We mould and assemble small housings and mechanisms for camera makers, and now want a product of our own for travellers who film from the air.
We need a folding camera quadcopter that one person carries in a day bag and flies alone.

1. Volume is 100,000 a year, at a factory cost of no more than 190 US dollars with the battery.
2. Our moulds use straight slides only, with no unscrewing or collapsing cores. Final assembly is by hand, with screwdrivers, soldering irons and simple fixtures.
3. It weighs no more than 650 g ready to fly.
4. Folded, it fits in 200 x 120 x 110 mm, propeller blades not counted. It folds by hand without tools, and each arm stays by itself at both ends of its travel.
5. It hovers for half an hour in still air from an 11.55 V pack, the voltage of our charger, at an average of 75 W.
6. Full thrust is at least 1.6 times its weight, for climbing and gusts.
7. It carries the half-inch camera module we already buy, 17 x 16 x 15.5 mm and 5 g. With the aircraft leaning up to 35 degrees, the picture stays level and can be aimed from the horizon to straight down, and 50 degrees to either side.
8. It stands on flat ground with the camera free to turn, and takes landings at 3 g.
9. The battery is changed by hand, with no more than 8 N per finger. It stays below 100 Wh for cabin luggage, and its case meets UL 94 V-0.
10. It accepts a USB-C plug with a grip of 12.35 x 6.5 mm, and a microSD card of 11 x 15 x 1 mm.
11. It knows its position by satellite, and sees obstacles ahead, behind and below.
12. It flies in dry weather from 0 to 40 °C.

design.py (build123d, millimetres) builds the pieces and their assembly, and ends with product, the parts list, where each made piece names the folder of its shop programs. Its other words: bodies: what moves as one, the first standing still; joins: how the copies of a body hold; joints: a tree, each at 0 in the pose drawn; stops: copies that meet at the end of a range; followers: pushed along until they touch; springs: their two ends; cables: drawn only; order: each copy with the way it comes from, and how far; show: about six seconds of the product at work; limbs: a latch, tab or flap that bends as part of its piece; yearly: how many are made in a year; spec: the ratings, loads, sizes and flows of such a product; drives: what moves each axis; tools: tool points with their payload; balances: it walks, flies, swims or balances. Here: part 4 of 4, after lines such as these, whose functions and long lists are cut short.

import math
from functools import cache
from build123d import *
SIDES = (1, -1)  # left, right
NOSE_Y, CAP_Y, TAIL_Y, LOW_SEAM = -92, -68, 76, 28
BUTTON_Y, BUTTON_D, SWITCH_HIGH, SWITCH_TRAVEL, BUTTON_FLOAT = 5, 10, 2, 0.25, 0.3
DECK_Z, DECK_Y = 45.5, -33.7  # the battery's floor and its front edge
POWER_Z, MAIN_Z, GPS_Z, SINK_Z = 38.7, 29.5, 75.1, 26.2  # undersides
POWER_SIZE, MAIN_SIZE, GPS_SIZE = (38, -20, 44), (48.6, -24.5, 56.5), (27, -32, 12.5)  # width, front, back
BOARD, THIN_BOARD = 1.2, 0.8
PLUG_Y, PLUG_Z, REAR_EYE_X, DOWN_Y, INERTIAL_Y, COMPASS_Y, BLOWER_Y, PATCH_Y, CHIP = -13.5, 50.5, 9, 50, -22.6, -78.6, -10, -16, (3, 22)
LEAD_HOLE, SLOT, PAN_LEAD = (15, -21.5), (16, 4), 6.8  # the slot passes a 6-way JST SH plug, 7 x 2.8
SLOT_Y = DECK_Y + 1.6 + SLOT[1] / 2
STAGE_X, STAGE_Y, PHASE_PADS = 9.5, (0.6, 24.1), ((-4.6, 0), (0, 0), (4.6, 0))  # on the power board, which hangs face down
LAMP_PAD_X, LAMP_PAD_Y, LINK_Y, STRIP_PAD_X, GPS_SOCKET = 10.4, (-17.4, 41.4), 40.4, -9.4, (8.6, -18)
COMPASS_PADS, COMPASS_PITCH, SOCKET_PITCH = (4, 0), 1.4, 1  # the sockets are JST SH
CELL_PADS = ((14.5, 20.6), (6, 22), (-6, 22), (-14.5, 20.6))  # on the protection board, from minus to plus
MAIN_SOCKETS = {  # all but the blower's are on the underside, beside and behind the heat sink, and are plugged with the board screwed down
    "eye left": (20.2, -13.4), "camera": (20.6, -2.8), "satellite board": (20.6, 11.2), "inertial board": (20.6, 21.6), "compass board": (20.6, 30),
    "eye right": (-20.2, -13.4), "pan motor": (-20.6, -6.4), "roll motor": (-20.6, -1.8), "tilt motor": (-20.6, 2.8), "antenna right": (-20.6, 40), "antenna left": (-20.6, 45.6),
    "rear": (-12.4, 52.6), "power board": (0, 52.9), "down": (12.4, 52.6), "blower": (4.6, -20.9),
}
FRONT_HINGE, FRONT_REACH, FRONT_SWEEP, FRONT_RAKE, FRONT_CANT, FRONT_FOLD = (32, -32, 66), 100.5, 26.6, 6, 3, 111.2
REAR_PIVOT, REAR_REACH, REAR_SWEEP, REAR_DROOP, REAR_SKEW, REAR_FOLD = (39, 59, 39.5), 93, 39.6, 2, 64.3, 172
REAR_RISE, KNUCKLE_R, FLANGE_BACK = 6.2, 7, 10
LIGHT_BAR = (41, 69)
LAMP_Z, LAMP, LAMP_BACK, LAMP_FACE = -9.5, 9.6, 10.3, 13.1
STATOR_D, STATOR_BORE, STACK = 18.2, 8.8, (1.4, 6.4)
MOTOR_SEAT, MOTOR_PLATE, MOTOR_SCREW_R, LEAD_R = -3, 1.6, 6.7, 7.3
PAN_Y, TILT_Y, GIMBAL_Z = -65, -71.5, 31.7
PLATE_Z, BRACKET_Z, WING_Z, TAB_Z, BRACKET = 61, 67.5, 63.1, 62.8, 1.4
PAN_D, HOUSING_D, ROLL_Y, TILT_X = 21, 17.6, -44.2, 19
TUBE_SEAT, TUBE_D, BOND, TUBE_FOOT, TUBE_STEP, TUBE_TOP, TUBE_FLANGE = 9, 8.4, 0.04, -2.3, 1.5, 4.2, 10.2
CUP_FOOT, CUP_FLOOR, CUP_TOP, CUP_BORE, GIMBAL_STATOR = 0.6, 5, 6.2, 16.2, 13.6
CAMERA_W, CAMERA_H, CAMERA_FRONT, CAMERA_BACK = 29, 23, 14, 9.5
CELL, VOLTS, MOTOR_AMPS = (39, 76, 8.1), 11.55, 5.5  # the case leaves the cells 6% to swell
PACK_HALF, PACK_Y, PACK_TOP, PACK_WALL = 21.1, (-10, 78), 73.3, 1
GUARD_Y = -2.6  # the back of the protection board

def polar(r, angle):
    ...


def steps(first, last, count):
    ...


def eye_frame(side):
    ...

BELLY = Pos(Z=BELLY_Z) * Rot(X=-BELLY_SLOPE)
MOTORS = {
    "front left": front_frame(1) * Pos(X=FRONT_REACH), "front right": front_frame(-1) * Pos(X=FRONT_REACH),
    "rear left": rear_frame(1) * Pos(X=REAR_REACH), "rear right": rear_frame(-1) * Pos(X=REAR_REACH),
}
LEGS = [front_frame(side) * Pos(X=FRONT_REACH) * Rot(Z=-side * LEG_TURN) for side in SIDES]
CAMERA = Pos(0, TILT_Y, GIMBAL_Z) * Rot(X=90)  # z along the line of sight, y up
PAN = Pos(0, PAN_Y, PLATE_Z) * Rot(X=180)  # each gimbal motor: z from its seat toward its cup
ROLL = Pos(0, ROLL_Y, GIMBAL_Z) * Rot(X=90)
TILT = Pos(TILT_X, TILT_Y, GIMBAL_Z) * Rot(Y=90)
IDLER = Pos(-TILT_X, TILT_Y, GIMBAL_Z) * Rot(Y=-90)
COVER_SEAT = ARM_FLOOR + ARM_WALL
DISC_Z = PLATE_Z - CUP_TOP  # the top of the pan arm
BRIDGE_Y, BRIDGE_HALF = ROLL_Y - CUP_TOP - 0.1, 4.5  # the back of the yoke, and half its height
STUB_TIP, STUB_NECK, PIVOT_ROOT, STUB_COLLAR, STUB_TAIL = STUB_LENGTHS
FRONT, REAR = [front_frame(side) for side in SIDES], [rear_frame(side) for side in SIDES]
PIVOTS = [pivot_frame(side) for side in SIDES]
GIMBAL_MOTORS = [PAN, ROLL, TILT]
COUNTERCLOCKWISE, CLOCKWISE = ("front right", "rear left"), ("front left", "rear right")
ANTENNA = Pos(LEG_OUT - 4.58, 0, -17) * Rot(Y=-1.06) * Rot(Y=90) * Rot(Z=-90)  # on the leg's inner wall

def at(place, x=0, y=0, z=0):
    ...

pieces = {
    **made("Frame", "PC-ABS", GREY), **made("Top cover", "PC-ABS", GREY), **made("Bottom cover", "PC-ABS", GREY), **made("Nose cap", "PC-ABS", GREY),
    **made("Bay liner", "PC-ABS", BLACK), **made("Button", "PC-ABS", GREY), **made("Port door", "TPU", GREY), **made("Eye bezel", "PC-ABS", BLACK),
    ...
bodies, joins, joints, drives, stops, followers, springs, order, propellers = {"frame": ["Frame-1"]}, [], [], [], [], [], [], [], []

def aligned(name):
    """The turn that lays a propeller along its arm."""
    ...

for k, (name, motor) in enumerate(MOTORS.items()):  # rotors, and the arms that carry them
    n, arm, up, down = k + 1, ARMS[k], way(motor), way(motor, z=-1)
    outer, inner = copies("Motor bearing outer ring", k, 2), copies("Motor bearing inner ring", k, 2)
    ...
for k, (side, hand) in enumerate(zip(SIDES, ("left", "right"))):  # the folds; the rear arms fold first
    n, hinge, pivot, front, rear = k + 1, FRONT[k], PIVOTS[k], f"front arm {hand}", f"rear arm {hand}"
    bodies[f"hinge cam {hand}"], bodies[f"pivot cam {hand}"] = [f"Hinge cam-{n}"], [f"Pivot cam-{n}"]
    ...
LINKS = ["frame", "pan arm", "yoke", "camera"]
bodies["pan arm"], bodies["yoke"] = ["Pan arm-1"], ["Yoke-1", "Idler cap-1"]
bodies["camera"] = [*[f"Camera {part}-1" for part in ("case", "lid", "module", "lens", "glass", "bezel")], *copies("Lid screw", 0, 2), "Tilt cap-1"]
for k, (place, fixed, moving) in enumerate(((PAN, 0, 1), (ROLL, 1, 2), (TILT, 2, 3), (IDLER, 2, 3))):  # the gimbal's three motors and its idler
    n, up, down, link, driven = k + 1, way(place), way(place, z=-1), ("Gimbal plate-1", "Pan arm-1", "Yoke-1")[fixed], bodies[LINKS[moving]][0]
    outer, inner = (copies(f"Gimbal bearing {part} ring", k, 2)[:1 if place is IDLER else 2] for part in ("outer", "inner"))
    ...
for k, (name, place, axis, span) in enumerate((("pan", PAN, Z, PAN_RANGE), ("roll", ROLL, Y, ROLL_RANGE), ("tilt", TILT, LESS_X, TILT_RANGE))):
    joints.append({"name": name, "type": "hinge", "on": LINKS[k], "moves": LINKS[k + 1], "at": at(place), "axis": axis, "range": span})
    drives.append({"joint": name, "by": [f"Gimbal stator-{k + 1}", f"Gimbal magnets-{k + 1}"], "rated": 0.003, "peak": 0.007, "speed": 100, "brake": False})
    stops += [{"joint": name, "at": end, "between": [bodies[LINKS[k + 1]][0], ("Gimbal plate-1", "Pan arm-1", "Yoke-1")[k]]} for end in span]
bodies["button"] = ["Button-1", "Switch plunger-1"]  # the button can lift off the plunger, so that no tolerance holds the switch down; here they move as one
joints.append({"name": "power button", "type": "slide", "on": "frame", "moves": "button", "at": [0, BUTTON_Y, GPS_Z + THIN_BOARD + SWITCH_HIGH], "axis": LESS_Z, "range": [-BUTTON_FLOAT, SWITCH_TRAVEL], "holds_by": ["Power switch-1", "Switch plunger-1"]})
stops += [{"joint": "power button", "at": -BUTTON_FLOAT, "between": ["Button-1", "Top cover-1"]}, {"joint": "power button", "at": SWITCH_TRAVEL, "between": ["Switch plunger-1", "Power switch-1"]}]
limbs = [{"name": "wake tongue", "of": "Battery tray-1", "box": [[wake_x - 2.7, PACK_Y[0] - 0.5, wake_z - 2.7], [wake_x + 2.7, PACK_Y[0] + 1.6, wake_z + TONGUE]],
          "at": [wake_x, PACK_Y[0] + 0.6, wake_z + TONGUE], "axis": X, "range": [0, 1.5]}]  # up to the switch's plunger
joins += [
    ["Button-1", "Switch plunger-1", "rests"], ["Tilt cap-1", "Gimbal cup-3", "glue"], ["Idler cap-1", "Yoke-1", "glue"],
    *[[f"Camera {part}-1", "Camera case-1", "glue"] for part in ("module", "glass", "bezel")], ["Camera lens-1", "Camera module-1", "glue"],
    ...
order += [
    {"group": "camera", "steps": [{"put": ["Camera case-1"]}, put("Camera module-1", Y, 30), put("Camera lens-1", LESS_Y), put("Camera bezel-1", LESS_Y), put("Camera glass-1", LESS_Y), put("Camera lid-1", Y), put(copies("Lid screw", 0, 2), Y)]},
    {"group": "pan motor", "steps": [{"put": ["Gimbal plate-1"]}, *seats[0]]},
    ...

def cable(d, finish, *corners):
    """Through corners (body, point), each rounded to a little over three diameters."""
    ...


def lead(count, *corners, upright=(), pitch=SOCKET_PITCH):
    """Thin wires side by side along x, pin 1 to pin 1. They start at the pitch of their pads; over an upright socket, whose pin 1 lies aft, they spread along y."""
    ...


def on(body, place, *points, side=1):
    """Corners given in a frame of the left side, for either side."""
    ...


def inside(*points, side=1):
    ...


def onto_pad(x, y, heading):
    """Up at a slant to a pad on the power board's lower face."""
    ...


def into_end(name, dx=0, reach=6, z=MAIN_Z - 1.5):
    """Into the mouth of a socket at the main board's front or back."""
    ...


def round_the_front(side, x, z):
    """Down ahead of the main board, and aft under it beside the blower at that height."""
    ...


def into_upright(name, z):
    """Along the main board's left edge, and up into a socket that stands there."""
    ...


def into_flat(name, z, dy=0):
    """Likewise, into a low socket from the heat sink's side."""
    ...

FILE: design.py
def front_run(arm, side, z, gap):
    """Along the rear wall of a front arm and round that side of the hinge, so that folding slackens the wire; then to the deck's hole."""
    ring = [(*polar(7.25, angle), z + 2.6) for angle in (26, 57, 88, 119, 150, 181)]
    return [*on(arm, FRONT[0], (FRONT_REACH - 17, 3.3, z), (30, 3.3, z), (18, 2.8, z + 2.6), *ring[:3], side=side), *on("frame", FRONT[0], *ring[3:], (*polar(12, 204), z + 2.6), side=side),
            *inside((13 + gap, -29.5, 60 + z / 2), side=side)]


def rear_run(arm, side, z, u, v):
    """Along a rear arm's wall, past its clamp and through the hollow stub; u and v are the wire's place in the bore."""
    return [*on(arm, REAR[0], (31, -3.4, z), (21.5, -3.4, z), (14, 0.6 * v - 2.4, -REAR_RISE - u), side=side), *on(arm, PIVOTS[0], (u, v, STUB_TIP + 2.2 - 0.6 * v), side=side),
            *on("frame", PIVOTS[0], (u, v, STUB_TAIL - 2.6 + 0.6 * v), side=side), *inside((10.6 + v, 68, 41 - u), (11.4 + v, 50, UNDER_POWER - u / 2), side=side)]


def through_spindle(first, second, place, u, v, start, end):
    return [*on(first, place, (u, v, start)), *on(second, place, (u, v, end))]


def up_the_pan_arm(u, lane):
    """From the roll spindle round the pan arm's edge, to the foot of the pan spindle."""
    return on("pan arm", Location(), (6.4 * lane + u, ROLL_Y + 4.4, 43), (6.4 * lane + u, ROLL_Y - 3, 48.6), (2 * lane + u, PAN_Y + 7, DISC_Z - 4.4))


def down_the_slot(u, v, x):
    """Up the pan spindle, and aft under the bracket to the deck's slot."""
    return [*through_spindle("pan arm", "frame", PAN, u, v, CUP_TOP + 4.6, -5.2 - 0.4 * v), *inside((x, -42, PLATE_Z + 5), (x, SLOT_Y - 1, PLATE_Z + 4), (x, SLOT_Y - 1, 39))]


MAIN_TOP, UNDER_POWER, TAIL, STRAND = MAIN_Z + BOARD, POWER_Z - 3.4, 0.15, 0.7
WIRES = ("red rubber", "black rubber", "yellow rubber", "white rubber")
PHASES, PAIR, FLEX, SLEEVED = WIRES[:3], WIRES[:2], "black plastic", "black rubber"
cables = []
for side, hand in zip(SIDES, ("left", "right")):
    front, rear = f"front arm {hand}", f"rear arm {hand}"
    pads = [sorted([(side * STAGE_X - dx, y + dy) for dx, dy in PHASE_PADS], key=lambda pad: abs(pad[0])) for y in STAGE_Y]
    for k, finish in enumerate(PHASES):
        u, v = polar(0.6, 120 * k + 60)
        z, lane = -6.3 - 0.9 * k, 10.6 + 0.95 * k
        tail = [(u - LEAD_R, v, STACK[0] - 1.1), (u - LEAD_R, v, z)]
        cables.append(cable(0.9, finish, *on(front, MOTORS["front left"], *tail, side=side), *front_run(front, side, z, k), *inside((12.8 + k, -22, 52), (12.8 + k, -22, UNDER_POWER), (lane, -13, UNDER_POWER), side=side),
                            *onto_pad(*pads[0][k], 1)))
        cables.append(cable(0.9, finish, *on(rear, MOTORS["rear left"], *tail, (-15, -3.4, z), side=side), *rear_run(rear, side, z, *polar(0.55, 120 * k)), *inside((lane, 37, UNDER_POWER), side=side), *onto_pad(*pads[1][k], -1)))
    for k, (finish, pole) in enumerate(zip(PAIR, SIDES)):
        x = side * LAMP_PAD_X + 0.9 * pole
        cables.append(cable(0.5, finish, *on(front, LEGS[0], (LAMP_BACK - THIN_BOARD, 1.5 * pole * side, LAMP_Z + 1.2), (-4, 1.5 * pole * side, LAMP_Z + 1.2), side=side), *front_run(front, side, -5.6 + 0.5 * k, 3 + 0.6 * k),
                            *inside((12.7 + 0.6 * k, -21, 50), (12.7 + 0.6 * k, -21, UNDER_POWER + 1), side=side), *inside((x, LAMP_PAD_Y[0] - 0.6, UNDER_POWER + 1), (x, LAMP_PAD_Y[0], POWER_Z))))
        cables.append(cable(0.5, finish, *on(rear, REAR[0], (sum(LIGHT_BAR) / 2 + STRIP_PAD_X, -1.3 * pole * side, COVER_SEAT + 0.3 + THIN_BOARD), (38, -1.3 * pole * side, -7.4), side=side),
                            *rear_run(rear, side, -5.6 + 0.5 * k, *polar(0.9, 180 - 120 * k)), *onto_pad(x, LAMP_PAD_Y[1], -1)))
    (x, y), turn = MAIN_SOCKETS["antenna " + hand], MAIN_SIZE[2] + 3
    cables.append(cable(0.8, "grey rubber", *on(front, LEGS[0] * ANTENNA, (0, 17, THIN_BOARD + 0.4), (0, 14.6, THIN_BOARD + 1.4), (0, -7.4, THIN_BOARD + 1.4), side=side), *front_run(front, side, -4.4, 4.4),
                        *inside((14.8, -23.6, 52), (14.8, -23.6, MAIN_TOP + 3), (17, 26, MAIN_TOP + 3), side=side),
                        *inside((-17.4 + side / 2, 47, MAIN_TOP + 3), (-17.4 + side / 2, turn, MAIN_TOP + 3), (-17.4 + side / 2, turn, MAIN_Z - 3), (x + 2, y + 4, MAIN_Z - 2.6), (x, y, MAIN_Z - 1.65))))
    x, y = MAIN_SOCKETS["eye " + hand]
    cables.append(cable(TAIL, FLEX, *on("frame", eye_frame(1), (0, 0, -9.4), (0, 0, -14), side=side), *inside((22.5, -48, 68), (16.3, -38, 70), (16.3, -21.4, 68), (16.3, -21.4, POWER_Z - 1), side=side),
                        *round_the_front(side, 15.6, 25.4), *inside((x, y - 4.4, MAIN_Z - 0.5), (x, y - 1, MAIN_Z - 0.5))))

yoke_back, yoke_top = BRIDGE_Y - 3.2, GIMBAL_Z + BRIDGE_HALF + 0.7
cables += [
    cable(TAIL, FLEX, *on("yoke", TILT, (0, 7.2, 0.3), (0, 10, 0.4), (-5.2, 14, 0.2)), *on("yoke", Location(), (12, yoke_back, yoke_top), (8, yoke_back, yoke_top), (4, yoke_back, GIMBAL_Z)),
          *through_spindle("yoke", "pan arm", ROLL, 0.6, 0, ROLL_Y - yoke_back, -4.2), *up_the_pan_arm(0, 1), *down_the_slot(0, -0.5, -3), *into_flat("tilt motor", 24.2)),
    cable(TAIL, FLEX, *on("pan arm", ROLL, (4.6, 5.6, 0.3), (6.6, 8, 0.4), (3.4, 13, 0.2), (0, 16.6, 0.2), (0, 19.2, 2.8), (0, 19.3, 14)), *down_the_slot(0, -0.75, -4.5), *into_flat("roll motor", 24.6)),
    cable(TAIL, FLEX, *on("frame", PAN, (0, -PAN_LEAD, 0), (0, -PAN_LEAD, -3)), *inside((-6, SLOT_Y - 1, PLATE_Z + 3), (-6, SLOT_Y - 1, 39)), *into_flat("pan motor", 25)),
    *[cable(STRAND, SLEEVED, *on("camera", CAMERA, (0, w, -3), (0, w, -7.4), (-9.8, w, -7.4), (-9.8, w, 0)), *on("yoke", IDLER, (w, 0, CUP_TOP + 0.55), (w, 6.1, CUP_TOP + 0.55), (w, 6.1, 1), (w, 10.6, 0.6), (5.9 + w, 14, 0.5)),
            *on("yoke", Location(), (-12, yoke_back, yoke_top + STRAND + w), (-8, yoke_back, yoke_top + w), (-4.6, yoke_back, GIMBAL_Z + w)), *through_spindle("yoke", "pan arm", ROLL, -0.1, w, ROLL_Y - yoke_back, -5.6),
            *up_the_pan_arm(w, -1), *down_the_slot(w, 0.1, w), *into_flat("camera", 24.4 + w, 4 * w)) for w in (-STRAND, 0, STRAND)],
    *lead(6, *inside((*GPS_SOCKET, GPS_Z - 0.8), (*GPS_SOCKET, 66), (4, SLOT_Y, 58), (4, SLOT_Y, 39)), *into_upright("satellite board", 23), upright=(0, 1, -2, -1)),
    *lead(4, *inside((-4, INERTIAL_Y - 2.1, DECK_Z + 5.3), (-4, SLOT_Y + 0.8, DECK_Z + 5.3), (-4, SLOT_Y + 0.8, 38)), *into_upright("inertial board", 22.4), upright=(-2, -1)),
    *lead(4, *inside((COMPASS_PADS[0], COMPASS_Y, BRACKET_Z + BRACKET + THIN_BOARD), (4, COMPASS_Y + 3, 71), (4, SLOT_Y - 1, 71), (4, SLOT_Y - 1, 38)), *into_upright("compass board", 21.8), upright=(-2, -1), pitch=COMPASS_PITCH),
    # the belly's two tails have a loop, so that they are plugged with the cover held ajar
    cable(TAIL, FLEX, *on("frame", BELLY, (13, DOWN_Y + 5.1, 4)), *inside(*[(MAIN_SOCKETS["down"][0], y, z) for y, z in ((67, 19), (67, 33), (63, 33))]), *into_end("down", 0, 7, MAIN_Z - 0.5)),
    cable(TAIL, FLEX, *inside(*[(MAIN_SOCKETS["rear"][0], y, z) for y, z in ((TAIL_Y - 7.2, LOW_SEAM), (66, LOW_SEAM), (66, 18), (62, 18))]), *into_end("rear", 0, 7, MAIN_Z - 0.5)),
    *[cable(0.6, finish, *inside(*[(MAIN_SOCKETS["blower"][0] - 0.5 * pole, y, SINK_Z - 2.5) for y in (BLOWER_Y - 13.2, -27.3)]), *into_end("blower", -0.5 * pole, 4, MAIN_TOP + 1.5)) for finish, pole in zip(PAIR, SIDES)],
    *[cable(0.7, PAIR[x < 2], *inside(*[(x, y, POWER_Z - 1.5) for y in (LINK_Y + 1.2, MAIN_SOCKETS["power board"][1] + 6.6)]), *into_end("power board", x, 4.2)) for x in steps(-3.5, 3.5, 7)],
]
for link, place in zip(LINKS, GIMBAL_MOTORS):  # the ends of each gimbal winding, soldered to the ring that carries its tail
    cables += [cable(0.15, "copper", *on(link, place, *[(*polar(GIMBAL_STATOR / 2 - 1, angle), z) for z in (TUBE_STEP - 0.5, 0.25)])) for angle in (0, 40, 80)]
for k in range(3):  # each cell's two tabs
    for (x, z), dx in zip(CELL_PADS[k:k + 2], (-0.7, 0.7)):
        start, end = (x + dx, 0, DECK_Z + PACK_WALL + CELL[2] * (k + 0.5 - 0.3 * (k == 2))), (x + dx, GUARD_Y, DECK_Z + PACK_WALL + z)
        cables.append(cable(0.3, "nickel", *inside(start, (start[0], GUARD_Y / 2, start[2]), (end[0], GUARD_Y / 2, end[2]), end)))


def both(joint, angle):
    return {f"{joint} {hand}": angle for hand in ("left", "right")}


def spun(turns):
    return {name + " rotor": 360 * turns * (1 if name in COUNTERCLOCKWISE else -1) for name in MOTORS}


product = {
    "name": "Folding camera quadcopter", "yearly": 100000, "balances": True,  # it flies
    "pieces": pieces, "bodies": bodies, "joins": joins, "joints": joints, "drives": drives, "stops": stops, "followers": followers, "limbs": limbs, "springs": springs, "cables": cables, "order": order,
    "tools": [{"on": "Camera case-1", "at": at(CAMERA, z=CAMERA_FRONT), "payload_kg": 0}],
    "spec": {"grams": 570, "volts": VOLTS, "watts": 75, "run_hours": 0.5},
    "show": [
        {"move": {key: turn for name in MOTORS for key, turn in aligned(name).items()}, "seconds": 0.3},
        {"move": both("rear fold", REAR_FOLD), "seconds": 0.8}, {"move": both("front fold", FRONT_FOLD), "seconds": 0.7},
        {"move": both("front fold", 0), "seconds": 0.7}, {"move": both("rear fold", 0), "seconds": 0.8},
        {"move": {"power button": SWITCH_TRAVEL}, "seconds": 0.1}, {"move": {"power button": 0}, "seconds": 0.1},
        {"move": {**spun(3), "pan": 45, "roll": 20, "tilt": 20}, "seconds": 0.9, "steady": True},
        {"move": {**spun(7), "pan": -45, "roll": -20, "tilt": -90}, "seconds": 1.2, "steady": True},
        {"move": {**spun(10), "pan": 0, "roll": 0, "tilt": 0}, "seconds": 0.9, "steady": True},
    ],
}
